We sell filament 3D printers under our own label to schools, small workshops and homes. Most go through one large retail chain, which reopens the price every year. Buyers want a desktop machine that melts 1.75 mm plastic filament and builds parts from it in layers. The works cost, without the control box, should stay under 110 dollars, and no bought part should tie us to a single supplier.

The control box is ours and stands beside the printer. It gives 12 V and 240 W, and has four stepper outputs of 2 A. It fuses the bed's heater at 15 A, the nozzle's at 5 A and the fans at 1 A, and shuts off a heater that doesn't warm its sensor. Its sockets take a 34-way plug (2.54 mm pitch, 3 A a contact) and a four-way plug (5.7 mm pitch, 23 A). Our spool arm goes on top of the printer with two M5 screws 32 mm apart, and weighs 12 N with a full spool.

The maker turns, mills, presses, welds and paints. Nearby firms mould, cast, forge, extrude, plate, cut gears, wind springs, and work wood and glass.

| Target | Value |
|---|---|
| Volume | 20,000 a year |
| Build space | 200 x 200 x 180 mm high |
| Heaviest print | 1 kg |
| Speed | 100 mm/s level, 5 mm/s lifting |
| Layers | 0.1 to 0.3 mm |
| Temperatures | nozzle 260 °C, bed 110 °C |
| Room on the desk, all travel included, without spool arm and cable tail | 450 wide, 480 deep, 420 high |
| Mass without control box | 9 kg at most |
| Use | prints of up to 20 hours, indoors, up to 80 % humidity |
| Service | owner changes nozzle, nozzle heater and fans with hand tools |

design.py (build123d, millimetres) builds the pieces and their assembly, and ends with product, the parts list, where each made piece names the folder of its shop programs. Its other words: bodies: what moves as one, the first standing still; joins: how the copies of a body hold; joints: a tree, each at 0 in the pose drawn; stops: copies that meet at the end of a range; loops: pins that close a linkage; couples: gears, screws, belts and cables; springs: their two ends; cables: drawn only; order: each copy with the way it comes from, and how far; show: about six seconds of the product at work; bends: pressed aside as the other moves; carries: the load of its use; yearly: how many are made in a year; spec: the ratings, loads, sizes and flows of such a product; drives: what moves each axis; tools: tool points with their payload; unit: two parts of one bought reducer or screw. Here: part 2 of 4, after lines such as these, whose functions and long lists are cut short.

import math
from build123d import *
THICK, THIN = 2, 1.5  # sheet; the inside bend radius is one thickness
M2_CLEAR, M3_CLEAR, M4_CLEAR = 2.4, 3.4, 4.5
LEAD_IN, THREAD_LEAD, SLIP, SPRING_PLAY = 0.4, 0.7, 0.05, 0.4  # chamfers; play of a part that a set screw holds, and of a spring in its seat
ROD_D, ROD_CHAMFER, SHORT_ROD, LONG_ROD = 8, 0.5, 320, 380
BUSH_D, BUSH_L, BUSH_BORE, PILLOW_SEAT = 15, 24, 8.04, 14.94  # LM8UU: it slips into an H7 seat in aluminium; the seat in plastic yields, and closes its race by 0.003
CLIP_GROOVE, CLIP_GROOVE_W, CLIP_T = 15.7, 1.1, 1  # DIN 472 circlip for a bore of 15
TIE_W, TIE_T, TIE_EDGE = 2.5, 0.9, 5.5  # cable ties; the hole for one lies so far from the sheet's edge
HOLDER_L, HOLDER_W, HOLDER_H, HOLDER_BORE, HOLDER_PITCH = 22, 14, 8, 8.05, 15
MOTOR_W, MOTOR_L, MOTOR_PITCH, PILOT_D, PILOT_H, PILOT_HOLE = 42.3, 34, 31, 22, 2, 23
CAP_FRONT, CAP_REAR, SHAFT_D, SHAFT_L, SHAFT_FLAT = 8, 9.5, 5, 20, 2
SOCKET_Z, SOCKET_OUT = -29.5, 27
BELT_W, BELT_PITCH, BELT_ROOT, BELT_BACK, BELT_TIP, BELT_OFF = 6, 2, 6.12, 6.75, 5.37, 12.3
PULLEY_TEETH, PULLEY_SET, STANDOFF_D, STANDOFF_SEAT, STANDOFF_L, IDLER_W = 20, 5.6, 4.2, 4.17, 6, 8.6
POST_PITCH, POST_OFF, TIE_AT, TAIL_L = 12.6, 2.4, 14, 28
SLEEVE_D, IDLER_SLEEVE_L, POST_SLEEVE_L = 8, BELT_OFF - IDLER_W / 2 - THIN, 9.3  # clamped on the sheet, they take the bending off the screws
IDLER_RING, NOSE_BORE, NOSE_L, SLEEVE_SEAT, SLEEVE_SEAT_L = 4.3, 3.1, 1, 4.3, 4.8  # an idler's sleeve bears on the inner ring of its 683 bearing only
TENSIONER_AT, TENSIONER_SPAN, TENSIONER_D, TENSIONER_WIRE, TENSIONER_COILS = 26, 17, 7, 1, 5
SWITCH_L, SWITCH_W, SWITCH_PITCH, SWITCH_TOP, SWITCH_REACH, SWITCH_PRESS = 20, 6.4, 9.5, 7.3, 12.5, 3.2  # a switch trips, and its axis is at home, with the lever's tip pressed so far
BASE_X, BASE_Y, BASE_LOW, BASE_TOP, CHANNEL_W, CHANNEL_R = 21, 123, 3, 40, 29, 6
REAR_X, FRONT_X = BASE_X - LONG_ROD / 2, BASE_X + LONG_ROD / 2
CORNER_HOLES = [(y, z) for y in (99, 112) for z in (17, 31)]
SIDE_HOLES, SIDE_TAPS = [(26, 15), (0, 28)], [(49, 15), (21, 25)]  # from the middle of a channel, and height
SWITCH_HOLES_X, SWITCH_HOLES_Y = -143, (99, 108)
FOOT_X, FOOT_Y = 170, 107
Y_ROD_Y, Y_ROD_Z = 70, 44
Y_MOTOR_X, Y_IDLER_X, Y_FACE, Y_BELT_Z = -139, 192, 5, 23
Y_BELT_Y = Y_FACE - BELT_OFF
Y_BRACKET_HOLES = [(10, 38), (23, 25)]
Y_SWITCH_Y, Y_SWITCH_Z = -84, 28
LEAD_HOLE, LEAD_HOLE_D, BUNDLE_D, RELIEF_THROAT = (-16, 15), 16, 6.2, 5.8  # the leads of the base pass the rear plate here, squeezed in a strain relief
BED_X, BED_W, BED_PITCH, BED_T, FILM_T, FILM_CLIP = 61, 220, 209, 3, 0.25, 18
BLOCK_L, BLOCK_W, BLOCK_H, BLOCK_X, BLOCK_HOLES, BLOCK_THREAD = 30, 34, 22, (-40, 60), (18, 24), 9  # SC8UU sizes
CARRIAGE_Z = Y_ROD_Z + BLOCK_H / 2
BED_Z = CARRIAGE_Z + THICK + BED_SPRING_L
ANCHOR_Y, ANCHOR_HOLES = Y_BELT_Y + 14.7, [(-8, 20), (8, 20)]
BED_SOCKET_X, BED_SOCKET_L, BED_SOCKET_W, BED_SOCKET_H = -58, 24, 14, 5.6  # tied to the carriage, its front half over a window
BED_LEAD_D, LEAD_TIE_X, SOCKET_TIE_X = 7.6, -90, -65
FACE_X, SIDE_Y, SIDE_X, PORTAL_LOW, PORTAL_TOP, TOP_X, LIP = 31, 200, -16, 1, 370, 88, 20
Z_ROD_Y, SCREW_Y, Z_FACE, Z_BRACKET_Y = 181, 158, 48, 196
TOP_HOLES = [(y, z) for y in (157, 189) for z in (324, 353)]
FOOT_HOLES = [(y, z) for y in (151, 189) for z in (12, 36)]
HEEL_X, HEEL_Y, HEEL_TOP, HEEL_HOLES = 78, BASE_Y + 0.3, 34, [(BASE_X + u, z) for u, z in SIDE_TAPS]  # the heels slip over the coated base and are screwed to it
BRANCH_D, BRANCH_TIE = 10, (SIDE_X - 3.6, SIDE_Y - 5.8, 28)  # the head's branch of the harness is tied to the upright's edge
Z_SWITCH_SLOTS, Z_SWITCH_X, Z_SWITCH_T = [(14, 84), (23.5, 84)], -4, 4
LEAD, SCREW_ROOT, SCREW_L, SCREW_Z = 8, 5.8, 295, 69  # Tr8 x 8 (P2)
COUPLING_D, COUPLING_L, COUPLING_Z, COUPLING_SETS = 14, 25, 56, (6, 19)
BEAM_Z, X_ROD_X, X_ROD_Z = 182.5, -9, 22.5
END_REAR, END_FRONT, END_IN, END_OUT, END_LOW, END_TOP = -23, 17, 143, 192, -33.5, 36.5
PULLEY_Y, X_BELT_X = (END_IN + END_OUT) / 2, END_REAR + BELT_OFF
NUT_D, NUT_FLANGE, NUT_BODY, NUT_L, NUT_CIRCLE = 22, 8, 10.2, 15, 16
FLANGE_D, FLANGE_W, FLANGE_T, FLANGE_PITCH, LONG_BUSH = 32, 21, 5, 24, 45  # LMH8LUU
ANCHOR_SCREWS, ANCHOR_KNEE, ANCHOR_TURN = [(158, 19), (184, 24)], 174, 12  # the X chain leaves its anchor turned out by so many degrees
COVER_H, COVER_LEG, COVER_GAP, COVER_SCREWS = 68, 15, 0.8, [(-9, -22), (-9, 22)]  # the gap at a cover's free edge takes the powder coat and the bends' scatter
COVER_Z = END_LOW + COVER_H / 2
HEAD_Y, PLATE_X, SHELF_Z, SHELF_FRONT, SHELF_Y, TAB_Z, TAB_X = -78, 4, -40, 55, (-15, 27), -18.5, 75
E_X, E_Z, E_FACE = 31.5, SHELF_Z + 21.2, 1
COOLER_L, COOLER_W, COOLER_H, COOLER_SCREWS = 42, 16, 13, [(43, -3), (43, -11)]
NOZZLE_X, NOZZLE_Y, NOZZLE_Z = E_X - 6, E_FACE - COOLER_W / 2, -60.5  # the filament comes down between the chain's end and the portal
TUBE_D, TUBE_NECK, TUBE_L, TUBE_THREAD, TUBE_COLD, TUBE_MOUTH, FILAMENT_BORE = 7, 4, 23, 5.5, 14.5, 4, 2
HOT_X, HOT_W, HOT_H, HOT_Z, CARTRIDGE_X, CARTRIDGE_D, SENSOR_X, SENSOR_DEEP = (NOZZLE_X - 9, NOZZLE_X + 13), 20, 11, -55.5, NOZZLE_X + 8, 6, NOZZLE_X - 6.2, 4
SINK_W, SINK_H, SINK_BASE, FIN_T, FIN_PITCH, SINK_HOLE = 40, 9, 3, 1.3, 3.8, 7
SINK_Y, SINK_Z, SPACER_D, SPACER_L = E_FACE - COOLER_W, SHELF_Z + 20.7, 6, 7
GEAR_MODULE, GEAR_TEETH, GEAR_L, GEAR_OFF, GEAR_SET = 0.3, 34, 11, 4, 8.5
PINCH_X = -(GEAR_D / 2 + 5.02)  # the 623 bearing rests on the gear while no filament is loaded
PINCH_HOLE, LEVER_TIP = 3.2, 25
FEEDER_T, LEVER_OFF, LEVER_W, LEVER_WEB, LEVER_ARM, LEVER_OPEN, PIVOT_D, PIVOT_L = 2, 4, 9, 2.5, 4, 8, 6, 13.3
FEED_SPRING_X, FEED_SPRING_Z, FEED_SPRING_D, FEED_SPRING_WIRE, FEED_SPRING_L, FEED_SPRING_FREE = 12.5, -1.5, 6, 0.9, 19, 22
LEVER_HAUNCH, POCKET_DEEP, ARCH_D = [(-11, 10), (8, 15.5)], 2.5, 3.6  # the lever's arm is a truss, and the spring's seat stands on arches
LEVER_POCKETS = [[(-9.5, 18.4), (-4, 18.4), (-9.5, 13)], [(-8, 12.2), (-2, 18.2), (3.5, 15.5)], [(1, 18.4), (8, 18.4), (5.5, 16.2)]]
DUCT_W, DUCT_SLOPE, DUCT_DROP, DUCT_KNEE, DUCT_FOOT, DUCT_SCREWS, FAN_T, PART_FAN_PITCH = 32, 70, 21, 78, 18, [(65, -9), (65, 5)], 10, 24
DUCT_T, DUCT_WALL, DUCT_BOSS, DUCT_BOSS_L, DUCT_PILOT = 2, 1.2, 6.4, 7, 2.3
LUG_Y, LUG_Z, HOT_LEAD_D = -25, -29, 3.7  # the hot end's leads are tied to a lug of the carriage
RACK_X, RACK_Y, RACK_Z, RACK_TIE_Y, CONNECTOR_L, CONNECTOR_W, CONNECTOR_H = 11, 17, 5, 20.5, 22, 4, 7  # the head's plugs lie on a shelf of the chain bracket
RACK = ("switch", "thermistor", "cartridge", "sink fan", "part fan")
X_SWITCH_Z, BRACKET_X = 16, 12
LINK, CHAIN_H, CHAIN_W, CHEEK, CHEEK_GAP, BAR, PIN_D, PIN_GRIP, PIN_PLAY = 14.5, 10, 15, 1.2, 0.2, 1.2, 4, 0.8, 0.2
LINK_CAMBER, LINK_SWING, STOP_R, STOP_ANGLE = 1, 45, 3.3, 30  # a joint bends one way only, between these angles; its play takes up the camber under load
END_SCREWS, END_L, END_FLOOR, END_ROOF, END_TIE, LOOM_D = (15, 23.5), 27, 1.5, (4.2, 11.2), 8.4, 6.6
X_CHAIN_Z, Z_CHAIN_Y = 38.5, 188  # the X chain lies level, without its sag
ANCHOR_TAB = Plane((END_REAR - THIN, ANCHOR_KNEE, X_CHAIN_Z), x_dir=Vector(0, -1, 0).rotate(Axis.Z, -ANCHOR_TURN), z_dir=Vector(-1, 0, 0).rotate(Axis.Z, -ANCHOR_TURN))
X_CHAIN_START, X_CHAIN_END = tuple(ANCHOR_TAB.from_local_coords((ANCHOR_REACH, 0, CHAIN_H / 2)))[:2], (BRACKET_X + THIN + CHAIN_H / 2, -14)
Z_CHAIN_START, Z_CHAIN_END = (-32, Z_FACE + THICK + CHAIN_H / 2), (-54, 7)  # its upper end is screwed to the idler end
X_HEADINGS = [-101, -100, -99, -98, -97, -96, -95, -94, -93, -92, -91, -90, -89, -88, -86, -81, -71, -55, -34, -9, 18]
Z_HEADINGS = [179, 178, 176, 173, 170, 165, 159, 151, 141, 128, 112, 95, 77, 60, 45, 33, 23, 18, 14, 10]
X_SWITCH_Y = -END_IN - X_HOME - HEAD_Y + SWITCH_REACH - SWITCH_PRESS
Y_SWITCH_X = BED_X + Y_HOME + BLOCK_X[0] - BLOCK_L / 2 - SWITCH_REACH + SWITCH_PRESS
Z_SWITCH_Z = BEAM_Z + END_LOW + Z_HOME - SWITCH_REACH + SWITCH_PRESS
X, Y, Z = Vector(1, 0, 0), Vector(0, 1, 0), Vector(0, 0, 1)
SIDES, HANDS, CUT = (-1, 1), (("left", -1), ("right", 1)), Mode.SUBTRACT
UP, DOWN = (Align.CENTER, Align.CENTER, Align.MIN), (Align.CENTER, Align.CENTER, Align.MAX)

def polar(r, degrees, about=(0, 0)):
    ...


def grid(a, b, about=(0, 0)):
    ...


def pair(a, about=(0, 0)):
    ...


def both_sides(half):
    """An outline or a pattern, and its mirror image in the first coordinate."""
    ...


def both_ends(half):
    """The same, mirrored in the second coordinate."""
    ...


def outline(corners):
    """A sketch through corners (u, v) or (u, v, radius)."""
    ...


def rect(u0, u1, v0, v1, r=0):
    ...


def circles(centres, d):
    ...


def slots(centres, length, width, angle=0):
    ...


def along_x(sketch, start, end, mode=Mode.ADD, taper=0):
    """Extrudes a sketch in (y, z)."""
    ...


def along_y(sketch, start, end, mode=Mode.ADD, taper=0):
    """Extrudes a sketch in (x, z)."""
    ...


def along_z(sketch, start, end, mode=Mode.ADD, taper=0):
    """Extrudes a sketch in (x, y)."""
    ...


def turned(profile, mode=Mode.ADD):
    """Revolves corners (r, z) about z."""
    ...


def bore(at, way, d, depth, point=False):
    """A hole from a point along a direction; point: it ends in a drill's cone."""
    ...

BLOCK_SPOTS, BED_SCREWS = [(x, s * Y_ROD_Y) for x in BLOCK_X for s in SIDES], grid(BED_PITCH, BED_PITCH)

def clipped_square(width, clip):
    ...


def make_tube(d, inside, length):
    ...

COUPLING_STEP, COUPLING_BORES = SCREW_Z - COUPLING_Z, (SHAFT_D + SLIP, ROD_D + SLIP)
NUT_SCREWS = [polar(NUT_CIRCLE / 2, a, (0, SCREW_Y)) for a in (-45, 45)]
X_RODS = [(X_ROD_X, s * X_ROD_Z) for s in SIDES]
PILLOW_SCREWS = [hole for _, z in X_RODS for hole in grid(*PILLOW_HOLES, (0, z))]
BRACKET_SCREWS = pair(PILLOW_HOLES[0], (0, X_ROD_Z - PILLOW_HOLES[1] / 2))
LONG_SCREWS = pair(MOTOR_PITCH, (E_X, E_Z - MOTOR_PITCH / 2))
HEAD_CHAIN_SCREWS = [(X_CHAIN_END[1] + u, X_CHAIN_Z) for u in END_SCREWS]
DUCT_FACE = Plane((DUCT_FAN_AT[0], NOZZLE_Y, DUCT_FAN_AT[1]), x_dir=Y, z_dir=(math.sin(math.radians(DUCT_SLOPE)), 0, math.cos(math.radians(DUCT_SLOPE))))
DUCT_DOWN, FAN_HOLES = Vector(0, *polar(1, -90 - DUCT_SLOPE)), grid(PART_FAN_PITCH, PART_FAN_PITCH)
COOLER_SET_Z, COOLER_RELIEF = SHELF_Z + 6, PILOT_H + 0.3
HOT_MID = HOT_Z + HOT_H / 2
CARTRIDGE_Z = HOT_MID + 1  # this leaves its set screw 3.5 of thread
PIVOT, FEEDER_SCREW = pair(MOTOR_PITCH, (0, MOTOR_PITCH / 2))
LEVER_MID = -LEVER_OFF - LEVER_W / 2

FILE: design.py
def make_feeder_lever():
    """In the frame of the feeder's body: the spring lifts the arm, which swings the bearing toward the gear."""
    back, front, under = -LEVER_OFF, -LEVER_OFF - LEVER_W, PIVOT[1]
    with BuildPart() as lever:
        with BuildSketch() as hub:
            with Locations(PIVOT):
                Circle(5.2)
            add(outline([(PIVOT[0], under), *LEVER_HAUNCH, (LEVER_TIP, under, 1), (LEVER_TIP, under + LEVER_ARM, 1.5), (PIVOT[0], under + LEVER_ARM)]), mode=Mode.ADD)
        with BuildSketch() as web:
            add(outline([(PIVOT[0] - 4.6, under), (PINCH_X - 5.5, -4.2, 4), (PINCH_X + 4.2, -4.2, 4), (PINCH_X + 4.2, 6, 3), (PIVOT[0] + 4.6, under + 1)]))
        along_y(Sketch(hub.sketch.wrapped), front, back, taper=0.5)
        along_y(Sketch(web.sketch.wrapped), front, front + LEVER_WEB - 0.3)
        along_y(circles([(PINCH_X, 0)], 5.2), front, front + LEVER_WEB + 0.5)
        for pocket in LEVER_POCKETS:
            along_y(outline([(*corner, 0.3) for corner in pocket]), front, front + POCKET_DEEP, CUT, taper=0.5)
        along_y(circles([PIVOT], PIVOT_D + 0.3) + circles([(PINCH_X, 0)], PINCH_HOLE), front, back, CUT)
        bore((FEED_SPRING_X, LEVER_MID, under - 1), Z, FEED_SPRING_D + SPRING_PLAY, 3)
        bore((NOZZLE_X - E_X, NOZZLE_Y - E_FACE, under + LEVER_ARM), -Z, 3, under + LEVER_ARM - LEVER_HAUNCH[0][1])
    return lever.part


def make_feeder_spring():
    return make_tube(FEED_SPRING_D, FEED_SPRING_D - 2 * FEED_SPRING_WIRE, FEED_SPRING_L)


# ---------------------------------------------------------------- drag chains: a link runs along x, its pins along z, and the chain bends toward +y

CHEEK_OUT = CHAIN_W / 2 - CHEEK
CHEEK_IN = CHEEK_OUT - CHEEK_GAP - CHEEK
HORN = 3  # a link's thick middle ends this far from each pin


def chain_piece(pin, eye, start, end, bends=1):
    """Side walls from start to end, with inner cheeks and pins at x = pin and outer cheeks with holes at x = eye.

    A stop behind each outer cheek runs in a notch in the next link's inner cheek, whose two flanks end the swing toward bends * y.
    """
    r, flanks = CHAIN_H / 2, (180 - STOP_ANGLE / 2, 180 + STOP_ANGLE / 2)
    with BuildPart() as piece:
        for s in SIDES:
            middle = rect(start, end, -r, r) - circles([(x, 0) for x in (pin, eye) if x is not None], CHAIN_H + 2 * CHEEK_GAP)
            along_z(middle, s * CHEEK_IN, s * CHAIN_W / 2)
            if pin is not None:
                notch = outline([(pin, 0), *(polar(CHAIN_H, bends * a, (pin, 0)) for a in (flanks[0] - LINK_SWING, flanks[1] - LINK_CAMBER))]) - circles([(pin, 0)], 2 * STOP_R - 0.6)
                along_z(circles([(pin, 0)], CHAIN_H) + rect(pin, pin + 7, -r, r) - notch, s * CHEEK_IN, s * (CHEEK_IN + CHEEK))
                along_z(circles([(pin, 0)], PIN_D), s * CHEEK_IN, s * (CHEEK_OUT + PIN_GRIP))
                ramp = [(pin - PIN_D / 2 - 0.1, s * (CHEEK_OUT - 0.15)), (pin + 1, s * CHAIN_W / 2), (pin - PIN_D / 2 - 0.1, s * CHAIN_W / 2)]
                along_y(outline(ramp), -PIN_D, PIN_D, CUT)  # the next link's cheek rides up it
            if eye is not None:
                along_z(circles([(eye, 0)], CHAIN_H) + rect(eye - 7, eye, -r, r) - circles([(eye, 0)], PIN_D + PIN_PLAY), s * CHEEK_OUT, s * CHAIN_W / 2)
                along_z(outline(both_ends([polar(reach, flanks[0], (eye, 0)) for reach in (STOP_R, r + 1)])), s * CHEEK_IN, s * CHEEK_OUT)
    return piece.part


def make_chain_link():
    r = CHAIN_H / 2
    with BuildPart() as link:
        add(chain_piece(0, LINK, HORN, LINK - HORN))
        for s in SIDES:
            along_z(rect(HORN, LINK - END_ROOF[0], s * (r - BAR), s * r), -CHEEK_IN, CHEEK_IN)
    return link.part


def chain_end(s):
    """An end link that reaches from its joint at the origin toward s * x; its floor lies on -y, and its roof, with two slots for a tie, on +y."""
    r = CHAIN_H / 2
    with BuildPart() as end:
        add(chain_piece(0, None, HORN, END_L, -1) if s > 0 else chain_piece(None, 0, -END_L, -HORN))
        along_z(rect(s * (END_SCREWS[0] - 3.5), s * END_L, -r, END_FLOOR - r), -CHEEK_IN, CHEEK_IN)
        along_z(rect(s * END_ROOF[0], s * END_ROOF[1], r - BAR, r), -CHEEK_IN, CHEEK_IN)
        along_y(circles([(s * u, 0) for u in END_SCREWS], 3.2), -r, 0, CUT)
        for side in SIDES:
            along_y(rect(s * END_TIE - TIE_W / 2 - 0.15, s * END_TIE + TIE_W / 2 + 0.15, side * LOOM_D / 2, side * CHEEK_IN), 0, r, CUT)
    return end.part


def make_chain_pin_end():
    return chain_end(1)


def make_chain_eye_end():
    return chain_end(-1)


# ---------------------------------------------------------------- bought parts

MOTOR_HOLES = grid(MOTOR_PITCH, MOTOR_PITCH)
ROTOR_D = 22


def make_motor_front_cap():
    with BuildPart() as cap:
        along_z(outline([(*c, 1.5) for c in clipped_square(MOTOR_W, 3.5)]), -CAP_FRONT, 0)
        chamfer(cap.edges().group_by(Axis.Z)[-1], 0.5)
        Cylinder(PILOT_D / 2, PILOT_H, align=UP)
        along_z(circles([(0, 0)], SHAFT_D + 0.06) + circles(MOTOR_HOLES, 3), -CAP_FRONT, PILOT_H, CUT)
    return cap.part


def make_motor_stack():
    with BuildPart() as stack:
        along_z(outline([(*c, 1) for c in clipped_square(MOTOR_W - 0.3, 5.5)]), CAP_REAR - MOTOR_L, -CAP_FRONT)
        along_z(circles([(0, 0)], ROTOR_D + 0.3) + circles(MOTOR_HOLES, 3.1), -MOTOR_L, 0, CUT)
    return stack.part


def make_motor_rear_cap():
    """With the socket for a six-way JST PH plug toward +x."""
    with BuildPart() as cap:
        along_z(outline([(*c, 1.5) for c in clipped_square(MOTOR_W, 3.5)]), -MOTOR_L, CAP_REAR - MOTOR_L)
        chamfer(cap.edges().group_by(Axis.Z)[0], 0.8)
        along_x(rect(-8, 8, SOCKET_Z - 3.5, SOCKET_Z + 3.5, 0.5), MOTOR_W / 2 - 1, SOCKET_OUT - 2)
        along_x(rect(-7, 7, SOCKET_Z - 2.25, SOCKET_Z + 2.25), SOCKET_OUT - 7, SOCKET_OUT, CUT)
        along_z(circles([(0, 0)], SHAFT_D + 0.06) + circles(MOTOR_HOLES, 3), -MOTOR_L, 0, CUT)
        along_z(circles([(0, 0)], 9) + circles(MOTOR_HOLES, 6), -MOTOR_L, 2.5 - MOTOR_L, CUT)
    return cap.part


def make_motor_rotor():
    with BuildPart() as rotor:
        r, low, high = SHAFT_D / 2, CAP_REAR - MOTOR_L + 0.1, -CAP_FRONT - 0.1
        turned([(0, 2 - MOTOR_L), (r, 2 - MOTOR_L), (r, low), (ROTOR_D / 2, low), (ROTOR_D / 2, high), (r, high), (r, SHAFT_L - 0.4), (r - 0.4, SHAFT_L), (0, SHAFT_L)])
        along_z(rect(SHAFT_FLAT, r, -r, r), 3.5, SHAFT_L, CUT)
    return rotor.part


def make_motor_screw():
    with BuildPart() as screw:
        turned([(0, -25.5), (1.5, -25.5), (1.5, 0), (2.7, 0), (2.7, 1.2), (1.6, 2.2), (0, 2.2)])
        along_z(rect(-1.5, 1.5, -0.35, 0.35) + rect(-0.35, 0.35, -1.5, 1.5), 1, 2.2, CUT)
    return screw.part


def make_motor_plug():
    with BuildPart() as plug:
        along_x(rect(-7.02, 7.02, SOCKET_Z - 2.25, SOCKET_Z + 2.25), SOCKET_OUT - 7, SOCKET_OUT + 2)
        along_x(rect(-7.8, 7.8, SOCKET_Z - 2.25, SOCKET_Z + 2.25), SOCKET_OUT + 1, SOCKET_OUT + 2)
    return plug.part


def make_pulley():
    """From the motor's face."""
    low, high = BELT_OFF - 3.5, BELT_OFF + 3.5
    with BuildPart() as pulley:
        turned([(0, 2.5), (7.6, 2.5), (8, 2.9), (8, low), (BELT_ROOT - 0.01, low), (BELT_ROOT - 0.01, high), (8, high + 0.3), (8, high + 1), (0, high + 1)])
        along_z(circles([polar(BELT_ROOT - 0.2, k * 360 / PULLEY_TEETH) for k in range(PULLEY_TEETH)], 1.1), low, high, CUT)
        Hole(COUPLING_BORES[0] / 2)
        bore((8, 0, PULLEY_SET), -X, 3, 8)
    return pulley.part


def make_idler_wheel():
    """With the outer rings of its two 683 bearings, flush with the inner rings, and their shields."""
    r, inside, h = BELT_ROOT - 0.01, IDLER_RING / 2 + 0.05, IDLER_W / 2
    return make_turned([(x, z + h) for x, z in both_ends([(inside + 0.5, 1.3), (inside, 1.3), (inside, h - 0.2), (3, h - 0.2), (3, h), (8.5, h), (8.5, h - 0.9), (r, h - 1)])])


def make_idler_hub():
    r, h = IDLER_RING / 2, IDLER_W / 2
    return make_turned([(x, z + h) for x, z in both_ends([(1.5, h), (r, h), (r, 1.25), (r + 0.5, 1.25)])])


def make_belt(span):  # without the teeth that lie in the pulleys
    """Round two pulleys at x = 0 and x = span."""
    with BuildPart() as belt:
        with BuildSketch():
            with Locations((span / 2, 0)):
                SlotCenterToCenter(span, 2 * BELT_BACK)
            teeth = [(x + u, v) for x in range(6, int(span) - 5, BELT_PITCH) for u, v in ((-0.55, BELT_ROOT), (-0.3, BELT_TIP), (0.3, BELT_TIP), (0.55, BELT_ROOT))]
            run = [(0, BELT_ROOT), *teeth, (span, BELT_ROOT)]
            Polygon(*[(x, -y) for x, y in run], *run[::-1], align=None, mode=CUT)
            with Locations((0, 0), (span, 0)):
                Circle(BELT_ROOT, mode=CUT)
        extrude(amount=BELT_W / 2, both=True)
    return belt.part


def make_belt_end():
    """The belt's end, looped round a screw at the origin and laid back along +x on its own teeth."""
    r = BELT_TIP - POST_OFF - 0.05
    with BuildPart() as loop:
        tail = outline([(0, -r), (TAIL_L, -r), (TAIL_L, 1.4 - r), (10, 1.4 - r), (1.2, r - 0.3), (0, 0)])
        along_z(circles([(0, 0)], 2 * r) + tail - circles([(0, 0)], 3) - outline([(2.2, -1.5), (7, -1.5), (2.2, 0.6)]), -BELT_W / 2, BELT_W / 2)
    return loop.part


def make_cable_tie():
    """Round the belt and its end, in the frame of the belt's end."""
    low, high, w = POST_OFF - BELT_BACK - 0.1, POST_OFF - BELT_TIP + 1.45, BELT_W / 2
    with BuildPart() as tie:
        along_x(rect(low - 0.9, high + 0.9, -w - 1, w + 1, 1) - rect(low, high, -w - 0.1, w + 0.1), TIE_AT - 1.25, TIE_AT + 1.25)
        along_x(rect(low - 0.5, high + 0.9, w + 0.6, w + 4, 0.5), TIE_AT - 2.2, TIE_AT + 2.2)
    return tie.part


def make_tensioner():  # it takes up the slack by kinking the belt, which is drawn straight
    """In the frame of the belt's end: the coil bears on the tail and the hooks on the belt's back."""
    wire, r, edge = TENSIONER_WIRE, (TENSIONER_D - TENSIONER_WIRE) / 2, (BELT_W + TENSIONER_WIRE) / 2 + 0.3
    coil, back = (TENSIONER_AT, POST_OFF - BELT_TIP + 1.4 + TENSIONER_D / 2), POST_OFF - BELT_BACK - wire / 2 - 0.1
    down = Vector(TENSIONER_SPAN / 2, back - coil[1])
    leaves = math.degrees(math.atan2(down.Y, down.X) + math.acos(r / down.length))  # where a leg leaves the coil
    wound, steps = 360 * TENSIONER_COILS + 180 - 2 * leaves, 4 * TENSIONER_COILS + 2
    turns = [Vector(*polar(r, leaves + wound * k / steps, coil), edge - 2 * edge * k / steps) for k in range(steps + 1)]
    first, last = (Vector(TENSIONER_AT + s * down.X, back, s * edge) for s in (1, -1))
    points, way = [*turns, last + (turns[-1] - last).normalized() * wire], turns[0] - first
    with BuildPart() as spring:
        with BuildLine() as path:
            FilletPolyline(first - Z * 2 * edge, first, turns[0], radius=0.7 * wire)
            for a, b in zip(points, points[1:]):
                way = TangentArc(a, b, tangent=way) % 1
            FilletPolyline(points[-1], points[-1] + way * wire, last + Z * 2 * edge, radius=0.7 * wire)
        sweep(Plane(first - Z * 2 * edge, z_dir=Z) * circles([(0, 0)], wire), path.wire())
    return spring.part


def make_tie(inside, head, angle=0):
    """A cable tie round a sketch in (y, z); its head stands on the band at that point, and points that way."""
    with BuildSketch() as band:
        add(inside)
        offset(amount=TIE_T)
        with Locations(polar(2.2, angle, head)):
            RectangleRounded(3.6, 3.6, 0.5, rotation=angle)
        add(inside, mode=CUT)
    with BuildPart() as tie:
        along_x(Sketch(band.sketch.wrapped), -TIE_W / 2, TIE_W / 2)
    return tie.part


def strap(wide, high, r):
    """What a tie encloses that straps something to a sheet, whose far face is z = 0."""
    return outline(both_sides([(wide / 2, 0), (wide / 2, high, r)]))


def make_lead_tie():
    return make_tie(strap(BED_LEAD_D, THICK + BED_LEAD_D, 3.7), (BED_LEAD_D / 2, THICK + 2.5))


def make_socket_tie():
    return make_tie(strap(BED_SOCKET_W, THICK + BED_SOCKET_H, 1), (BED_SOCKET_W / 2, THICK + 2.5))


def make_chain_tie():
    return make_tie(strap(LOOM_D, BAR + LOOM_D, 3), (0, 0), -90)


def make_rack_tie():
    wide = len(RACK) * CONNECTOR_W
    return make_tie(strap(wide, THIN + CONNECTOR_H, 0.5), (wide / 2, THIN + 3))


def make_hot_lead_tie():
    wide = TIE_EDGE - TIE_T / 2
    return make_tie(strap(wide, THICK + HOT_LEAD_D, 2), (wide / 2, THICK + 1))


def make_upright_tie():
    """About the branch: round it and the edge of the upright's side wall."""
    x, y = SIDE_X - BRANCH_TIE[0], SIDE_Y - BRANCH_TIE[1]
    with BuildSketch() as inside:
        add(rect(x, x + TIE_EDGE - TIE_T / 2, y - THICK, y))
        RegularPolygon(BRANCH_D / 2 + 0.2, 24, major_radius=False)
        make_hull(inside.edges())
    return make_tie(inside.sketch, (0, -BRANCH_D / 2 - 0.2), -90)


def make_wrap_tie(d):
    return make_tie(circles([(0, 0)], d + 0.1), (0, d / 2), 90)


def make_circlip():
    """As it sits in its groove."""
    with BuildPart() as clip:
        ring = circles([(0, 0)], CLIP_GROOVE) - circles([(0.3, 0)], CLIP_GROOVE - 2.8)
        lugs = [polar(6, s * 25) for s in SIDES]
        along_z(ring + circles(lugs, 3.2) - circles(lugs, 1.5) - rect(0, CLIP_GROOVE, -0.8, 0.8), 0, CLIP_T)
    return clip.part


def make_strain_relief():
    """From the plate's outer face; its collar squeezes the leads, and its four tongues snap into the hole."""
    r, throat = LEAD_HOLE_D / 2, RELIEF_THROAT / 2
    with BuildPart() as bushing:
        turned([(throat, -4), (r + 1, -4), (r + 1.5, -3.5), (r + 1.5, 0), (r - 0.05, 0), (r - 0.05, THICK + 0.05), (r + 0.4, THICK + 0.05), (r - 0.8, 7), (r - 1.6, 7), (r - 1.2, -2), (throat, -2)])
        along_z(rect(-r - 1, r + 1, -1, 1) + rect(-1, 1, -r - 1, r + 1), 0, 7, CUT)
    return bushing.part


def make_pinch_ring():
    """The outer ring of a 623 bearing with its shields, which lie below its faces."""
    return make_turned([(2.85, 0.2), (4.1, 0.2), (4.1, 0), (5, 0), (5, 4), (4.1, 4), (4.1, 3.8), (2.85, 3.8)])


def make_bushing():
    with BuildPart() as bush:
        r, h = BUSH_D / 2, BUSH_L / 2
        turned(both_ends([(BUSH_BORE / 2, h - 0.5), (6, h - 0.5), (6, h), (r - 0.4, h), (r, h - 0.4), (r, 8.75), (7.15, 8.75), (7.15, 7.65), (r, 7.65)]))
    return bush.part


def make_flanged_bushing():
    with BuildPart() as bush:
        along_z(circles([(0, 0)], FLANGE_D) & rect(-FLANGE_D, FLANGE_D, -FLANGE_W / 2, FLANGE_W / 2), 0, FLANGE_T)
        chamfer(bush.edges().group_by(Axis.Z)[-1], 0.4)
        Cylinder(BUSH_D / 2, LONG_BUSH - FLANGE_T, align=DOWN)
        with Locations((0, 0, FLANGE_T)):
            CounterBoreHole(BUSH_BORE / 2, 6, 0.8)
            with Locations(*pair(FLANGE_PITCH)):
                CounterBoreHole(1.75, 3, 3.1, FLANGE_T)
    return bush.part


NUT_HOLES = [polar(NUT_CIRCLE / 2, 45 + 90 * k) for k in range(4)]


def make_lead_nut():
    with BuildPart() as nut:
        Cylinder(NUT_D / 2, NUT_FLANGE, align=UP)
        Cylinder(NUT_BODY / 2, NUT_L - NUT_FLANGE, align=DOWN)
        chamfer(nut.edges().filter_by(GeomType.CIRCLE).group_by(Axis.Z)[-1], 0.4)
        Hole(ROD_D / 2 + 0.04)
        along_z(circles(NUT_HOLES, 3), 0, NUT_FLANGE, CUT)
    return nut.part


def make_lead_screw():
    crest, root = ROD_D / 2, SCREW_ROOT / 2
    with BuildSketch() as section:
        with BuildLine():
            for a in range(0, 360, 90):
                ThreePointArc(polar(crest, a - 16), polar(crest, a), polar(crest, a + 16))
                Line(polar(crest, a + 16), polar(root, a + 30))
                ThreePointArc(polar(root, a + 30), polar(root, a + 45), polar(root, a + 60))
                Line(polar(root, a + 60), polar(crest, a + 74))
        make_face()
    return Solid.extrude_linear_with_rotation(section.sketch.face(), (0, 0, 0), (0, 0, SCREW_L), 360 * SCREW_L / LEAD)


def make_switch():
    """Its screws lie on z = 0 and its lever points up."""
    with BuildPart() as switch:
        along_y(rect(-SWITCH_L / 2, SWITCH_L / 2, -2.9, SWITCH_TOP, 0.5) - circles(pair(SWITCH_PITCH), M2_CLEAR), -SWITCH_W / 2, SWITCH_W / 2)
        for x in (-8, 0, 8):
            along_y(rect(x - 0.25, x + 0.25, -6.5, -2.9), -1.5, 1.5)
        along_y(rect(-4, -2, SWITCH_TOP, SWITCH_TOP + 1), -1.5, 1.5)
        along_y(rect(-9, -8.7, 1, SWITCH_TOP), -2, 2, CUT)
    return switch.part


def make_switch_lever():
    with BuildPart() as lever:
        along_y(outline([(-9, 1), (-8.7, 1), (-8.7, 7.9), (12, SWITCH_REACH - 0.3), (12, SWITCH_REACH), (-9, 8.15)]), -2, 2)
    return lever.part


def make_fan_frame(size, pitch, hole):
    """Its air leaves at z = 0."""
    with BuildPart() as frame:
        along_z(rect(-size / 2, size / 2, -size / 2, size / 2, 3) - circles([(0, 0)], size - 2) - circles(grid(pitch, pitch), hole), 0, FAN_T)
        along_z(circles([(0, 0)], size / 2) + rect(0.5 - size / 2, size / 2 - 0.5, -1, 1) + rect(-1, 1, 0.5 - size / 2, size / 2 - 0.5), 0, 1.5)
        turned([(0, 1.5), (2, 1.5), (2, 5), (3, 5), (3, 7), (0, 7)])
    return frame.part


def make_impeller(size):  # flat blades
    with BuildPart() as impeller:
        turned([(2.05, 1.8), (size / 4, 1.8), (size / 4, FAN_T - 1.2), (size / 4 - 0.8, FAN_T - 0.4), (0, FAN_T - 0.4), (0, 7.1), (3.05, 7.1), (3.05, 4.9), (2.05, 4.9)])
        for k in range(7):
            blade = Plane((0, 0, 5.5), z_dir=polar(1, k * 360 / 7), x_dir=Z).offset(size / 4 - 1.5)
            extrude(blade * slots([(0, 0)], size / 4, 0.8, 55), size / 4 - 0.6)
    return impeller.part


def make_cartridge():
    with BuildPart() as cartridge:
        Cylinder(CARTRIDGE_D / 2, HOT_W, align=DOWN)
        along_z(circles(pair(2.6), 2), 0, 2)
    return cartridge.part


def make_thermistor():
    with BuildPart() as stud:
        Cylinder(1.5, SENSOR_DEEP, align=DOWN)
        with BuildSketch():
            RegularPolygon(2.5, 6, major_radius=False)
        extrude(amount=3)
    return stud.part


def make_insulation():
    with BuildPart() as wrap:
        along_y(rect(HOT_X[0] - 1, HOT_X[1] + 1, HOT_Z - 1, HOT_Z + HOT_H + 1, 1) - rect(*HOT_X, HOT_Z, HOT_Z + HOT_H), NOZZLE_Y - HOT_W / 2, NOZZLE_Y + HOT_W / 2)
        along_z(circles([(NOZZLE_X, NOZZLE_Y)], 11) + circles([(CARTRIDGE_X, NOZZLE_Y)], 3.6), HOT_Z - 1, HOT_Z + HOT_H + 1, CUT)
    return wrap.part


def make_bed_socket():
    """Socket and plug, mated, along x."""
    with BuildPart() as socket:
        along_x(rect(-BED_SOCKET_W / 2, BED_SOCKET_W / 2, 0, BED_SOCKET_H, 1), -BED_SOCKET_L / 2, 3)
        along_x(rect(0.4 - BED_SOCKET_W / 2, BED_SOCKET_W / 2 - 0.4, 0.3, BED_SOCKET_H - 0.3, 1), 3, BED_SOCKET_L / 2)
    return socket.part


def make_head_connector():
    """Socket and plug, mated, along x; the plug's latch lies on top, and the tie between it and the socket's grip."""
    half, side = CONNECTOR_L / 2, CONNECTOR_W / 2
    with BuildPart() as connector:
        along_x(rect(-side, side, 0, CONNECTOR_H, 0.5), -half, 3)
        along_x(rect(0.5 - side, side - 0.5, CONNECTOR_H, CONNECTOR_H + 1), -half, -5)
        along_x(rect(0.2 - side, side - 0.2, 0.2, CONNECTOR_H - 0.2), 3, half)
        along_y(outline([(-2, CONNECTOR_H), (-2, CONNECTOR_H + 1.4), (9, CONNECTOR_H + 2), (9, CONNECTOR_H + 1.2), (5, CONNECTOR_H + 1), (5, CONNECTOR_H - 0.2), (3, CONNECTOR_H - 0.2)]), -1.2, 1.2)
    return connector.part


SIGNAL_WAYS, SIGNAL_PITCH, POWER_WAYS, POWER_PITCH, PLUG_RIM = 17, 2.54, 2, 5.7, 1.5  # ways in each of a plug's two rows


def make_plug(ways, pitch, length):
    """Its wires leave toward +x; the key lies on top."""
    half, high = ways * pitch / 2 + PLUG_RIM, 2 * (pitch + PLUG_RIM)
    with BuildPart() as plug:
        along_x(rect(-half, half, 0, high, 1), -length, 0)
        along_x(rect(-2.5, 2.5, high, high + 2), 2 - length, -4)
    return plug.part


def hexagon(across_flats):
    return outline([polar(across_flats / math.sqrt(3), 60 * k) for k in range(6)])


def make_cap_screw(d, length):
    head, key = {2: (3.8, 1.5), 3: (5.5, 2.5), 4: (7, 3)}[d]
    with BuildPart() as screw:
        turned([(0, -length), (0.38 * d, -length), (d / 2, 0.12 * d - length), (d / 2, 0), (head / 2, 0), (head / 2, 0.9 * d), (head / 2 - 0.09 * d, d), (0, d)])
        along_z(hexagon(key), 0.45 * d, d, CUT)
    return screw.part


def make_button_screw(d, length):
    head, key, high = 1.9 * d, {3: 2, 4: 2.5}[d], 0.55 * d
    with BuildPart() as screw:
        turned([(0, -length), (0.38 * d, -length), (d / 2, 0.12 * d - length), (d / 2, 0), (head / 2, 0), (head / 2, 0.15 * high), (0.4 * head, 0.65 * high), (0.24 * head, high), (0, high)])
        along_z(hexagon(key), 0.35 * high, high, CUT)
    return screw.part


def make_tapping_screw(length):
    with BuildPart() as screw:
        turned([(0, -length), (0.3, -length), (1.45, 2.3 - length), (1.45, 0), (2.75, 0), (2.75, 1.4), (1.8, 2.4), (0, 2.4)])
        along_z(rect(-1.5, 1.5, -0.35, 0.35) + rect(-0.35, 0.35, -1.5, 1.5), 1, 2.4, CUT)
    return screw.part


def make_set_screw(length):
    with BuildPart() as screw:
        turned([(0, -length), (1.15, -length), (1.5, 0.36 - length), (1.5, 0), (0, 0)])
        along_z(hexagon(1.5), -1.2, 0, CUT)
    return screw.part


def make_nut():
    with BuildPart() as nut:
        along_z(hexagon(5.5), 0, 2.4)
        Hole(3 / 2)
    return nut.part


def make_turned(profile):
    with BuildPart() as part:
        turned(profile)
    return part.part


# Set screws, and the screws of the idlers and of the pinch roller, go in with thread lock; the cartridge's set screw is tightened again hot.
FASTENERS = {  # piece: what is bought, its shape, and how far it travels on its way in
    **{f"Screw M{d}x{n}": (f"ISO4762 M{d}x{n}", lambda d=d, n=n: make_cap_screw(d, n), n + 3) for d, n in ((2, 10), (3, 6), (3, 8), (3, 16), (3, 22), (3, 40), (4, 8))},
    **{f"Button screw M{d}x{n}": (f"ISO7380 M{d}x{n}", lambda d=d, n=n: make_button_screw(d, n), n + 3) for d, n in ((3, 5), (3, 8), (3, 10), (3, 18), (3, 25), (4, 8))},
    **{f"Set screw M3x{n}": (f"ISO4026 M3x{n}", lambda n=n: make_set_screw(n), 8) for n in (3, 4)},
    "Tapping screw": ("TAPPING 2.9x16", lambda: make_tapping_screw(16), 19),
    "Nut M3": ("ISO4032 M3", make_nut, 4),
    "Thumb nut": ("DIN466 M3", lambda: make_turned([(1.5, 0), (3, 0), (3, 3.9), (6, 3.9), (6, 6.9), (1.5, 6.9)]), 12),
    "Washer": ("ISO7089 M3", lambda: make_tube(7, 3.2, 0.5), 3),
    "Insert": ("INSERT M3x4", lambda: make_turned([(1.5, -4), (2, -4), (2, 0), (1.5, 0)]), 6),
    "Standoff": ("STANDOFF M3x6", lambda: make_tube(STANDOFF_D, 3, STANDOFF_L), 10),
    "Foot": ("FOOT 10x3", lambda: make_turned([(0, -3), (4.2, -3), (5, 0), (0, 0)]), 3),
}


# ---------------------------------------------------------------- where everything stands

def seat(at, way, x=None):
    """A place whose z points along way."""
    return Location(Plane(Vector(at), x_dir=x, z_dir=way))


def at(place, *point):
    return (place * Pos(*point)).position


BED, BEAM, HEAD = Pos(BED_X, 0, 0), Pos(0, 0, BEAM_Z), Pos(0, HEAD_Y, BEAM_Z)
FEEDER, HOT_END = HEAD * Pos(E_X, E_FACE, E_Z), HEAD * Pos(NOZZLE_X, NOZZLE_Y, NOZZLE_Z)
MOTORS = {  # z along the shaft; socket and flat toward x
    "Y": seat((Y_MOTOR_X, Y_FACE, Y_BELT_Z), -Y, X), "Z left": seat((0, -SCREW_Y, Z_FACE), Z, -X), "Z right": seat((0, SCREW_Y, Z_FACE), Z, -X),
    "X": BEAM * seat((END_REAR, -PULLEY_Y, 0), X, -Z), "E": FEEDER * seat((0, 0, 0), -Y, -X)}
BARE_MOTORS, BLACK_MOTORS = list(MOTORS.values())[:3], list(MOTORS.values())[3:]
IDLER_SEATS = [seat((Y_IDLER_X, Y_FACE - THIN, Y_BELT_Z), -Y), BEAM * seat((END_REAR + THIN, PULLEY_Y, 0), X)]

IDLERS = [place * Pos(0, 0, IDLER_SLEEVE_L) for place in IDLER_SEATS]
COUPLINGS = [seat((0, s * SCREW_Y, COUPLING_Z), Z, -X) for s in SIDES]
GEAR, PINCH = MOTORS["E"] * Pos(0, 0, GEAR_OFF), FEEDER * seat((PINCH_X, NOZZLE_Y - E_FACE + 2, 0), -Y)
Y_HOLDERS = [seat((x, s * Y_ROD_Y, Y_ROD_Z), way, Z.cross(way)) for x, way in ((REAR_X, X), (FRONT_X, -X)) for s in SIDES]
X_HOLDERS = [BEAM * seat((x, s * (END_IN + THIN + HOLDER_H), z), -s * Y, s * Z) for s in SIDES for x, z in X_RODS]
Z_HOLDERS = [seat((0, s * Z_ROD_Y, PORTAL_TOP - THICK), -Z, s * X) for s in SIDES]
BLOCKS = [BED * Pos(x, y, Y_ROD_Z) for x, y in BLOCK_SPOTS]
CIRCLIPS = [block * seat((s * BUSH_L / 2, 0, 0), s * X, -Z) for block in BLOCKS for s in SIDES]
BED_SOCKET = BED * Pos(BED_SOCKET_X, 0, CARRIAGE_Z + THICK)
X_BUSHINGS = [HEAD * seat((X_ROD_X, y, z), Y) for y, z in ((-BUSH_L / 2, -X_ROD_Z), (BUSH_L / 2, -X_ROD_Z), (0, X_ROD_Z))]
BELT_ENDS = [*(BED * seat((s * POST_PITCH / 2, Y_BELT_Y, Y_BELT_Z + POST_OFF), s * Y, s * X) for s in SIDES),
             *(HEAD * seat((X_BELT_X, s * POST_PITCH / 2, -POST_OFF), s * X, s * Y) for s in SIDES)]
POST_SLEEVES = [*(BED * seat((x, ANCHOR_Y, z), -Y) for x, z in pair(POST_PITCH, (0, Y_BELT_Z + POST_OFF))), *(HEAD * seat((PLATE_X, y, z), -X) for y, z in pair(POST_PITCH, (0, -POST_OFF)))]
RELIEF = seat((REAR_X - THICK, *LEAD_HOLE), X, Y)
SWITCHES = [seat((Y_SWITCH_X, Y_SWITCH_Y + SWITCH_W / 2, Y_SWITCH_Z), X, Z), seat((Z_SWITCH_X, THICK + Z_SWITCH_T - SIDE_Y + SWITCH_W / 2, Z_SWITCH_Z), Z, X),
            HEAD * seat((PLATE_X + THICK + SWITCH_W / 2, X_SWITCH_Y, X_SWITCH_Z), -Y, -Z)]
SINK_FAN, PART_FAN = HEAD * seat((E_X, SINK_Y - SINK_BASE - SPACER_L, E_Z + 0.5), -Y, X), HEAD * DUCT_FACE.location
CARTRIDGE, THERMISTOR = (HEAD * seat((x, NOZZLE_Y - HOT_W / 2, z), -Y, Z) for x, z in ((CARTRIDGE_X, CARTRIDGE_Z), (SENSOR_X, HOT_MID)))
HEAD_CONNECTORS = {name: HEAD * seat((RACK_X + (k + 0.5) * CONNECTOR_W, RACK_Y, RACK_Z), Z, -Y) for k, name in enumerate(RACK)}
HOT_TIE = (PLATE_X, LUG_Y + (TIE_EDGE - TIE_T / 2) / 2, LUG_Z)
PLUG, HEATER_PLUG = (seat((x, 245, 0), Z, -Y) for x in (-260, -294))  # where the control box joins


def chain_pins(start, headings, end, turn):
    """The pins of a chain in its own plane; its last two links close it on the end."""
    pins = [start]
    for heading in headings:
        pins.append(polar(LINK, heading, pins[-1]))
    du, dv = end[0] - pins[-1][0], end[1] - pins[-1][1]
    spread = math.degrees(math.acos(math.hypot(du, dv) / (2 * LINK)))
    return [*pins, polar(LINK, math.degrees(math.atan2(dv, du)) - turn * spread, pins[-1]), end]


X_PINS = [Vector(x, y, BEAM_Z + X_CHAIN_Z) for x, y in chain_pins(X_CHAIN_START, X_HEADINGS, (X_CHAIN_END[0], HEAD_Y + X_CHAIN_END[1]), 1)]
Z_PINS = [Vector(x, Z_CHAIN_Y, z) for x, z in chain_pins(Z_CHAIN_START, Z_HEADINGS, (Z_CHAIN_END[0], BEAM_Z + Z_CHAIN_END[1]), -1)]
X_LINKS, Z_LINKS = ([seat(a, axis, b - a) for a, b in zip(pins, pins[1:])] for pins, axis in ((X_PINS, Z), (Z_PINS, Y)))
EYE_ENDS, PIN_ENDS = [seat(X_PINS[0], -Z, ANCHOR_TAB.x_dir), seat(Z_PINS[0], Y, -X)], [seat(X_PINS[-1], -Z, Y), seat(Z_PINS[-1], -Y, X)]
CHAIN_TIES = [end * seat((s * END_TIE, CHAIN_H / 2, 0), -Y, X) for end, s in ((EYE_ENDS[0], -1), (PIN_ENDS[0], 1), (PIN_ENDS[1], 1))]


# The harness: its trunk runs from the plug over the base and curls behind the rear plate; a branch leaves it for the Z chain
TRUNK = [(-266, 222, 12), (-252, 196, 40), (-226, 174, 74), (-190, 158, 92), (-160, 136, 99), (-138, 113, 102), (-126, 80, 108), (-133, 42, 112), (-134, 2, 114), (-147, -25, 110), (-169, -32, 103), (-193, -40, 81),
         (-205, -42, 47), (-212, -33, 21), (-218, -15, 9), (-224, 8, 11), (-223, 24, 25), (-207, 22, 32), (-197, 5, 26), (-194, -6, 18)]
HEAD_BRANCH = [(-230, -16, 26), (-242, 17, 24), (-243, 57, 18), (-216, 100, 12), (-179, 133, 7), (-125, 158, 6), (-72, 182, 6), (-42, 191, 7.5), (-26, 194, 13.5), (*BRANCH_TIE[:2], 25), (*BRANCH_TIE[:2], 31), (-20, 194, 37)]
FORK = (-208, -40, 36)
TRUNK_D, TRUNK_BARE, WRAP_WALL, WIRE_D, WIRE_PITCH, FLOOR = 14.5, 200, 0.8, 1.2, 1.3, 1
CONNECTOR = seat((-28, -170, 0), Z, (0.85, -0.53, 0))
FLOOR_LINES = {  # flat leads, from behind the strain relief
    "Y switch": [(-155, -32), (-158, -42), (-160, -52)],
    "X": [(-151, -32), (-150, -50), (-148, -82), (-130, -102), (-80, -109), (-58, -120), (-50, -140), (-45, -160), (-48, -172), (-63, -175), (-88, -168), (-104, -161), (-111, -166),
          (-106, -173), (-94, -176), (-76, -181)],
    "Z switch": [(-147, -31), (-146, -49), (-144, -80), (-128, -98), (-79, -104.5), (-54, -117), (-45, -140), (-43, -156)],
    "Z left": [(-143, -29), (-141.5, -48), (-140, -78), (-126, -94), (-78, -100), (-50, -113), (-38, -132), (-37, -142)],
    "Z right": [(-140, -22), (-112, -19), (-88, -2), (-78, 40), (-72, 90), (-60, 120), (-54, 140)],
    "Y": [(-140, -16), (-116, -11), (-100, 4), (-92, 22)]}


def stations(points, step=12):
    """Places along a smooth line: z runs along it, and x, level at the start, doesn't twist."""
    line = Edge.make_spline([Vector(*p) for p in points])
    count, side, places = max(round(line.length / step), 1), Z.cross(line % 0), []
    for k in range(count + 1):
        way = line % (k / count)
        side = (side - way * side.dot(way)).normalized()
        places.append(seat(line @ (k / count), way, side))
    return places


def make_wrap(points, d, bare=0, opened=None, phase=0):
    """A band that winds once round the line in eight steps, and is seven wide; the turn numbered opened is drawn out to let a branch pass."""
    places, first, turns = stations(points, d / 8), round(8 * bare / d), []
    corners = ((d / 2, 0), (d / 2, 7), (d / 2 - WRAP_WALL, 7), (d / 2 - WRAP_WALL, 0))
    while first + 15 < len(places):
        stride = 3 if len(turns) == opened else 1
        turns.append([Edge.make_spline([at(places[first + stride * k + ahead], *polar(r, phase + 45 * k), 0) for k in range(9)], parameters=list(range(9))) for r, ahead in corners])
        first += 8 * stride
    faces = [Face.make_surface_from_curves(a, b) for rails in turns for a, b in zip(rails, rails[1:] + rails[:1])]
    ends = [Face.make_surface_from_curves(*(Edge.make_line(turns[-end][a] @ end, turns[-end][b] @ end) for a, b in ((0, 1), (3, 2)))) for end in (0, 1)]
    with BuildPart() as wrap:
        add(Solid(Shell(faces + ends)).fix())
    return wrap.part


def make_tag(rise):
    """A paper flag whose foot is folded round a flat lead that runs along z."""
    with BuildPart() as tag:
        along_z(rect(-3, 3, -0.95, 0.95, 0.9) - rect(-2.75, 2.75, -0.7, 0.7, 0.65), -3.5, 3.5)
        flag = Plane((2.85, 0, 0), x_dir=(*polar(1, rise), 0), z_dir=(*polar(1, rise + 90), 0))
        extrude(flag * outline(both_ends([(0, 3.5), (4, 3.5), (4, 6, 1), (15, 6, 1.5)])), 0.15, both=True)
    return tag.part


def make_connector():
    with BuildPart() as connector:
        along_x(rect(-3.5, 3.5, 0, 5.5, 0.5), -1, 11)
        along_x(rect(-2.8, 2.8, 0.6, 4.9), -11, -1)
        along_x(rect(-1.5, 1.5, 5.5, 7), 1, 9)
    return connector.part


def nearest(places, *point):
    return min(places, key=lambda place: (place.position - Vector(*point)).length)


FLOOR_LEADS = {name: stations([(*p, FLOOR) for p in points], 7) for name, points in FLOOR_LINES.items()}
Z_SWITCH_LEAD = stations([(-15, -178, 2.7), (-8, -184, 4), (-5, -191, 18), (-5, 1 - SIDE_Y + THICK, 42), (-6, 1 - SIDE_Y + THICK, 56), (-7, -193, 70)], 7)
UPRIGHT_TAGS = [nearest(FLOOR_LEADS["X"], -51, -136, 0), nearest(FLOOR_LEADS["Z switch"], -44, -149, 0)]
LYING_TAGS = [nearest(FLOOR_LEADS["X"], -80, -180, 0), Z_SWITCH_LEAD[1] * Rot(0, 180, 0)]
WRAP_TIES = [seat(place.position, Z - place.z_axis.direction * place.z_axis.direction.Z, place.z_axis.direction)
             for place in (nearest(stations(TRUNK, 2), -133, 105, 103), nearest(stations(HEAD_BRANCH, 2), -95, 173, 6))]


def motor_screws(motor, sheet):
    return [MOTORS[motor] * Pos(x, y, sheet) for x, y in MOTOR_HOLES]


def holder_screws(holders, z, way):
    return [h * seat((x, 0, z), way) for h in holders for x, _ in pair(HOLDER_PITCH)]


def holder_sets(holders):
    return [h * seat((0, HOLDER_W / 2, HOLDER_H / 2), Y) for h in holders]


def switch_screws(switch, s):
    return [switch * seat((x, s * SWITCH_W / 2, 0), s * Y) for x, _ in pair(SWITCH_PITCH)]


def end_screws(end, s):
    return [end * seat((s * u, END_FLOOR - CHAIN_H / 2, 0), Y) for u in END_SCREWS]


def at_belt_edge(way, ends):
    return [seat(end.position + way * (BELT_W / 2), way, end.x_axis.direction) for end in ends]


FIXINGS = {  # set: piece, body, places
    **{f"{name} feet": ("Foot", "frame", [Pos(x, y, BASE_LOW) for x, y in pair(2 * FOOT_X, (BASE_X, s * FOOT_Y))]) for name, s in HANDS},
    "rear corners": ("Screw M3x8", "frame", [seat((REAR_X - THICK, y, z), -X) for y, z in both_sides(CORNER_HOLES)]),
    "front corners": ("Screw M3x8", "frame", [seat((FRONT_X + THICK, y, z), X) for y, z in both_sides(CORNER_HOLES)]),
    "rear holders": ("Screw M3x8", "frame", holder_screws(Y_HOLDERS[:2], -THICK, -Z)),
    "front holders": ("Screw M3x8", "frame", holder_screws(Y_HOLDERS[2:], -THICK, -Z)),
    "Y rods": ("Set screw M3x3", "frame", holder_sets(Y_HOLDERS)),
    "Y motor bracket": ("Screw M3x8", "frame", [seat((REAR_X - THICK, y, z), -X) for y, z in Y_BRACKET_HOLES]),
    "Y motor bracket nuts": ("Nut M3", "frame", [seat((REAR_X + THICK, y, z), X, Z) for y, z in Y_BRACKET_HOLES]),
    "Y idler bracket": ("Screw M3x8", "frame", [seat((FRONT_X + THICK, y, z), X) for y, z in Y_BRACKET_HOLES]),
    "Y idler bracket nuts": ("Nut M3", "frame", [seat((FRONT_X - THICK, y, z), -X, Z) for y, z in Y_BRACKET_HOLES]),
    "Y motor": ("Screw M3x6", "frame", motor_screws("Y", THICK)),
    "Y pulley": ("Set screw M3x4", "Y rotor", [MOTORS["Y"] * seat((SHAFT_FLAT + 4, 0, PULLEY_SET), X)]),
    "Y standoff": ("Standoff", "frame", [IDLER_SEATS[0] * Pos(0, 0, -THICK)]),
    "Y idler": ("Screw M3x16", "frame", [IDLERS[0] * Pos(0, 0, IDLER_W)]),
    "Y switch": ("Screw M2x10", "frame", switch_screws(SWITCHES[0], -1)),
    "Y switch bracket": ("Screw M3x6", "frame", [Pos(SWITCH_HOLES_X, -y, BASE_TOP) for y in SWITCH_HOLES_Y]),
    "blocks": ("Button screw M4x8", "bed", [BED * Pos(x, y, CARRIAGE_Z + THICK) for spot in BLOCK_SPOTS for x, y in grid(*BLOCK_HOLES, spot)]),
    "belt anchor": ("Button screw M3x5", "bed", [BED * Pos(x, y, CARRIAGE_Z + THICK) for x, y in ANCHOR_HOLES]),
    "Y posts": ("Screw M3x22", "bed", at_belt_edge(-Y, BELT_ENDS[:2])),
    "Y belt nuts": ("Nut M3", "bed", at_belt_edge(Y, BELT_ENDS[:2])),
    "bed": ("Button screw M3x25", "plate", [BED * Pos(x, y, BED_Z + BED_T) for x, y in BED_SCREWS]),
    "levelling": ("Thumb nut", "plate", [BED * seat((x, y, CARRIAGE_Z), -Z) for x, y in BED_SCREWS]),
    "Z left motor": ("Screw M3x6", "frame", motor_screws("Z left", THICK)),
    "Z right motor": ("Screw M3x6", "frame", motor_screws("Z right", THICK)),
    **{f"{name} bracket inside": ("Screw M4x8", "frame", [seat((BASE_X - u, s * (BASE_Y - THIN), z), -s * Y) for u, z in SIDE_HOLES]) for name, s in HANDS},
    **{f"{name} bracket outside": ("Screw M4x8", "frame", [seat((BASE_X - u, s * (BASE_Y + THICK), z), s * Y) for u, z in SIDE_TAPS[:1]]) for name, s in HANDS},
    "portal": ("Button screw M3x5", "frame", [seat((FACE_X + THICK, y, z), X) for y, z in both_sides(FOOT_HOLES)]),
    "heels": ("Screw M4x8", "frame", [seat((x, s * (HEEL_Y + THICK), z), s * Y) for s in SIDES for x, z in HEEL_HOLES]),
    "Z switch": ("Screw M2x10", "frame", switch_screws(SWITCHES[1], 1)),
    "Z switch plate": ("Button screw M3x5", "frame", [seat((x, -SIDE_Y, z), -Y) for x, z in Z_SWITCH_SLOTS]),
    **{f"Z tops {name}": ("Screw M3x6", "frame", [seat((FACE_X - THICK, y, z), -X) for y, z in both_sides(holes)]) for name, holes in (("inner", TOP_HOLES[:2]), ("outer", TOP_HOLES[2:]))},
    "left top holder": ("Screw M3x8", "frame", holder_screws(Z_HOLDERS[:1], -THICK, -Z)),
    "right top holder": ("Screw M3x8", "frame", holder_screws(Z_HOLDERS[1:], -THICK, -Z)),
    "Z rods": ("Set screw M3x3", "frame", holder_sets(Z_HOLDERS)),
    **{f"{name} shaft": ("Set screw M3x4", f"{name} rotor", [c * seat((SHAFT_FLAT + 4, 0, COUPLING_SETS[0]), X)]) for name, c in zip(("Z left", "Z right"), COUPLINGS)},
    **{f"{name} screw": ("Set screw M3x3", f"{name} rotor", [c * seat((ROD_D / 2 + 3, 0, COUPLING_SETS[1]), X)]) for name, c in zip(("Z left", "Z right"), COUPLINGS)},
    "X motor": ("Screw M3x6", "beam", motor_screws("X", THIN)),
    "X pulley": ("Set screw M3x4", "X rotor", [MOTORS["X"] * seat((SHAFT_FLAT + 4, 0, PULLEY_SET), X)]),
    "X standoff": ("Standoff", "beam", [IDLER_SEATS[1] * Pos(0, 0, -THIN)]),
    "X idler": ("Screw M3x16", "beam", [IDLERS[1] * Pos(0, 0, IDLER_W)]),
    **{f"{name} holders": ("Button screw M3x8", "beam", holder_screws(holders, HOLDER_H + THIN, Z)) for name, holders in (("left", X_HOLDERS[:2]), ("right", X_HOLDERS[2:]))},
    **{f"{name} nut": ("Screw M3x8", "beam", [BEAM * seat((x, s * y, END_TOP - THIN), -Z) for x, y in NUT_SCREWS]) for name, s in HANDS},
    **{f"{name} bushing": ("Screw M3x6", "beam", [BEAM * Pos(x, y, END_TOP + FLANGE_T - 3.1) for x, y in pair(FLANGE_PITCH, (0, s * Z_ROD_Y))]) for name, s in HANDS},
    **{f"{name} X rods": ("Set screw M3x3", "beam", holder_sets(holders)) for name, holders in (("left", X_HOLDERS[:2]), ("right", X_HOLDERS[2:]))},
    "covers": ("Button screw M3x5", "beam", [BEAM * seat((END_FRONT + x, s * END_OUT, COVER_Z + z), s * Y) for s in SIDES for x, z in COVER_SCREWS]),
    "chain anchor": ("Button screw M3x5", "beam", [BEAM * seat((END_REAR - THIN, y, z), -X) for y, z in ANCHOR_SCREWS]),
    "X chain start": ("Button screw M3x5", "beam", end_screws(EYE_ENDS[0], -1)),
    "Z chain start": ("Button screw M3x5", "frame", end_screws(EYE_ENDS[1], -1)),
    "Z chain end": ("Button screw M3x5", "beam", end_screws(PIN_ENDS[1], 1)),
    "X chain end": ("Button screw M3x8", "head", end_screws(PIN_ENDS[0], 1)),
    "X chain nuts": ("Nut M3", "head", [HEAD * seat((BRACKET_X, y, z), -X, Z) for y, z in HEAD_CHAIN_SCREWS]),
    "lower inserts": ("Insert", "head", [HEAD * seat((PLATE_X, y, z), X) for y, z in PILLOW_SCREWS[:4]]),
    "upper inserts": ("Insert", "head", [HEAD * seat((PLATE_X, y, z), X) for y, z in PILLOW_SCREWS[4:]]),
    "carriage": ("Button screw M3x5", "head", [HEAD * seat((PLATE_X + THICK, y, z), X) for y, z in PILLOW_SCREWS if (y, z) not in BRACKET_SCREWS]),
    "chain bracket": ("Button screw M3x8", "head", [HEAD * seat((PLATE_X + THICK + THIN, y, z), X) for y, z in BRACKET_SCREWS]),
    "X posts": ("Screw M3x22", "head", at_belt_edge(-X, BELT_ENDS[2:])),
    "X belt nuts": ("Nut M3", "head", at_belt_edge(X, BELT_ENDS[2:])),
    "X switch": ("Screw M2x10", "head", switch_screws(SWITCHES[2], 1)),
    "cooling block": ("Button screw M3x8", "head", [HEAD * seat((x, y, SHELF_Z - THICK), -Z) for x, y in COOLER_SCREWS]),
    "heat tube": ("Set screw M3x4", "head", [HEAD * seat((NOZZLE_X, NOZZLE_Y - TUBE_D / 2 - 4, COOLER_SET_Z), -Y)]),
    "cartridge": ("Set screw M3x4", "head", [HEAD * seat((CARTRIDGE_X, NOZZLE_Y, CARTRIDGE_Z - CARTRIDGE_D / 2 - 4), -Z)]),
    "drive gear": ("Set screw M3x3", "E rotor", [GEAR * seat((SHAFT_FLAT + 3, 0, GEAR_SET), X)]),
    "feeder": ("Button screw M3x5", "head", [FEEDER * seat((FEEDER_SCREW[0], -FEEDER_T, FEEDER_SCREW[1]), -Y)]),
    "pinch roller": ("Button screw M3x10", "lever", [FEEDER * seat((PINCH_X, -LEVER_OFF - LEVER_W, 0), -Y)]),
    "pinch nut": ("Nut M3", "lever", [FEEDER * seat((PINCH_X, NOZZLE_Y - E_FACE + 2, 0), Y, Z)]),
    "pivot washer": ("Washer", "head", [FEEDER * seat((PIVOT[0], -PIVOT_L, PIVOT[1]), -Y)]),
    "pivot": ("Button screw M3x18", "head", [FEEDER * seat((PIVOT[0], -PIVOT_L - 0.5, PIVOT[1]), -Y)]),
    "long screws": ("Screw M3x40", "head", [HEAD * seat((x, SINK_Y - SINK_BASE - SPACER_L - FAN_T, z), -Y) for x, z in LONG_SCREWS]),
    "duct": ("Button screw M3x5", "head", [HEAD * Pos(x, y, TAB_Z + DUCT_T) for x, y in DUCT_SCREWS]),
    "part fan": ("Tapping screw", "head", [PART_FAN * Pos(x, y, FAN_T) for x, y in FAN_HOLES]),
}


def fixed(piece):
    """Every copy of a standard fastener, in the order of FIXINGS."""
    shape = FASTENERS[piece][1]()
    return [place * shape for kind, _, places in FIXINGS.values() if kind == piece for place in places]


def fixing(name):
    """The names of the copies in one set of FIXINGS."""
    piece, _, places = FIXINGS[name]
    before = sum(len(FIXINGS[other][2]) for other in list(FIXINGS)[:list(FIXINGS).index(name)] if FIXINGS[other][0] == piece)
    return [f"{piece}-{before + k + 1}" for k in range(len(places))]


def copies(shape, places):
    return [place * shape for place in places]
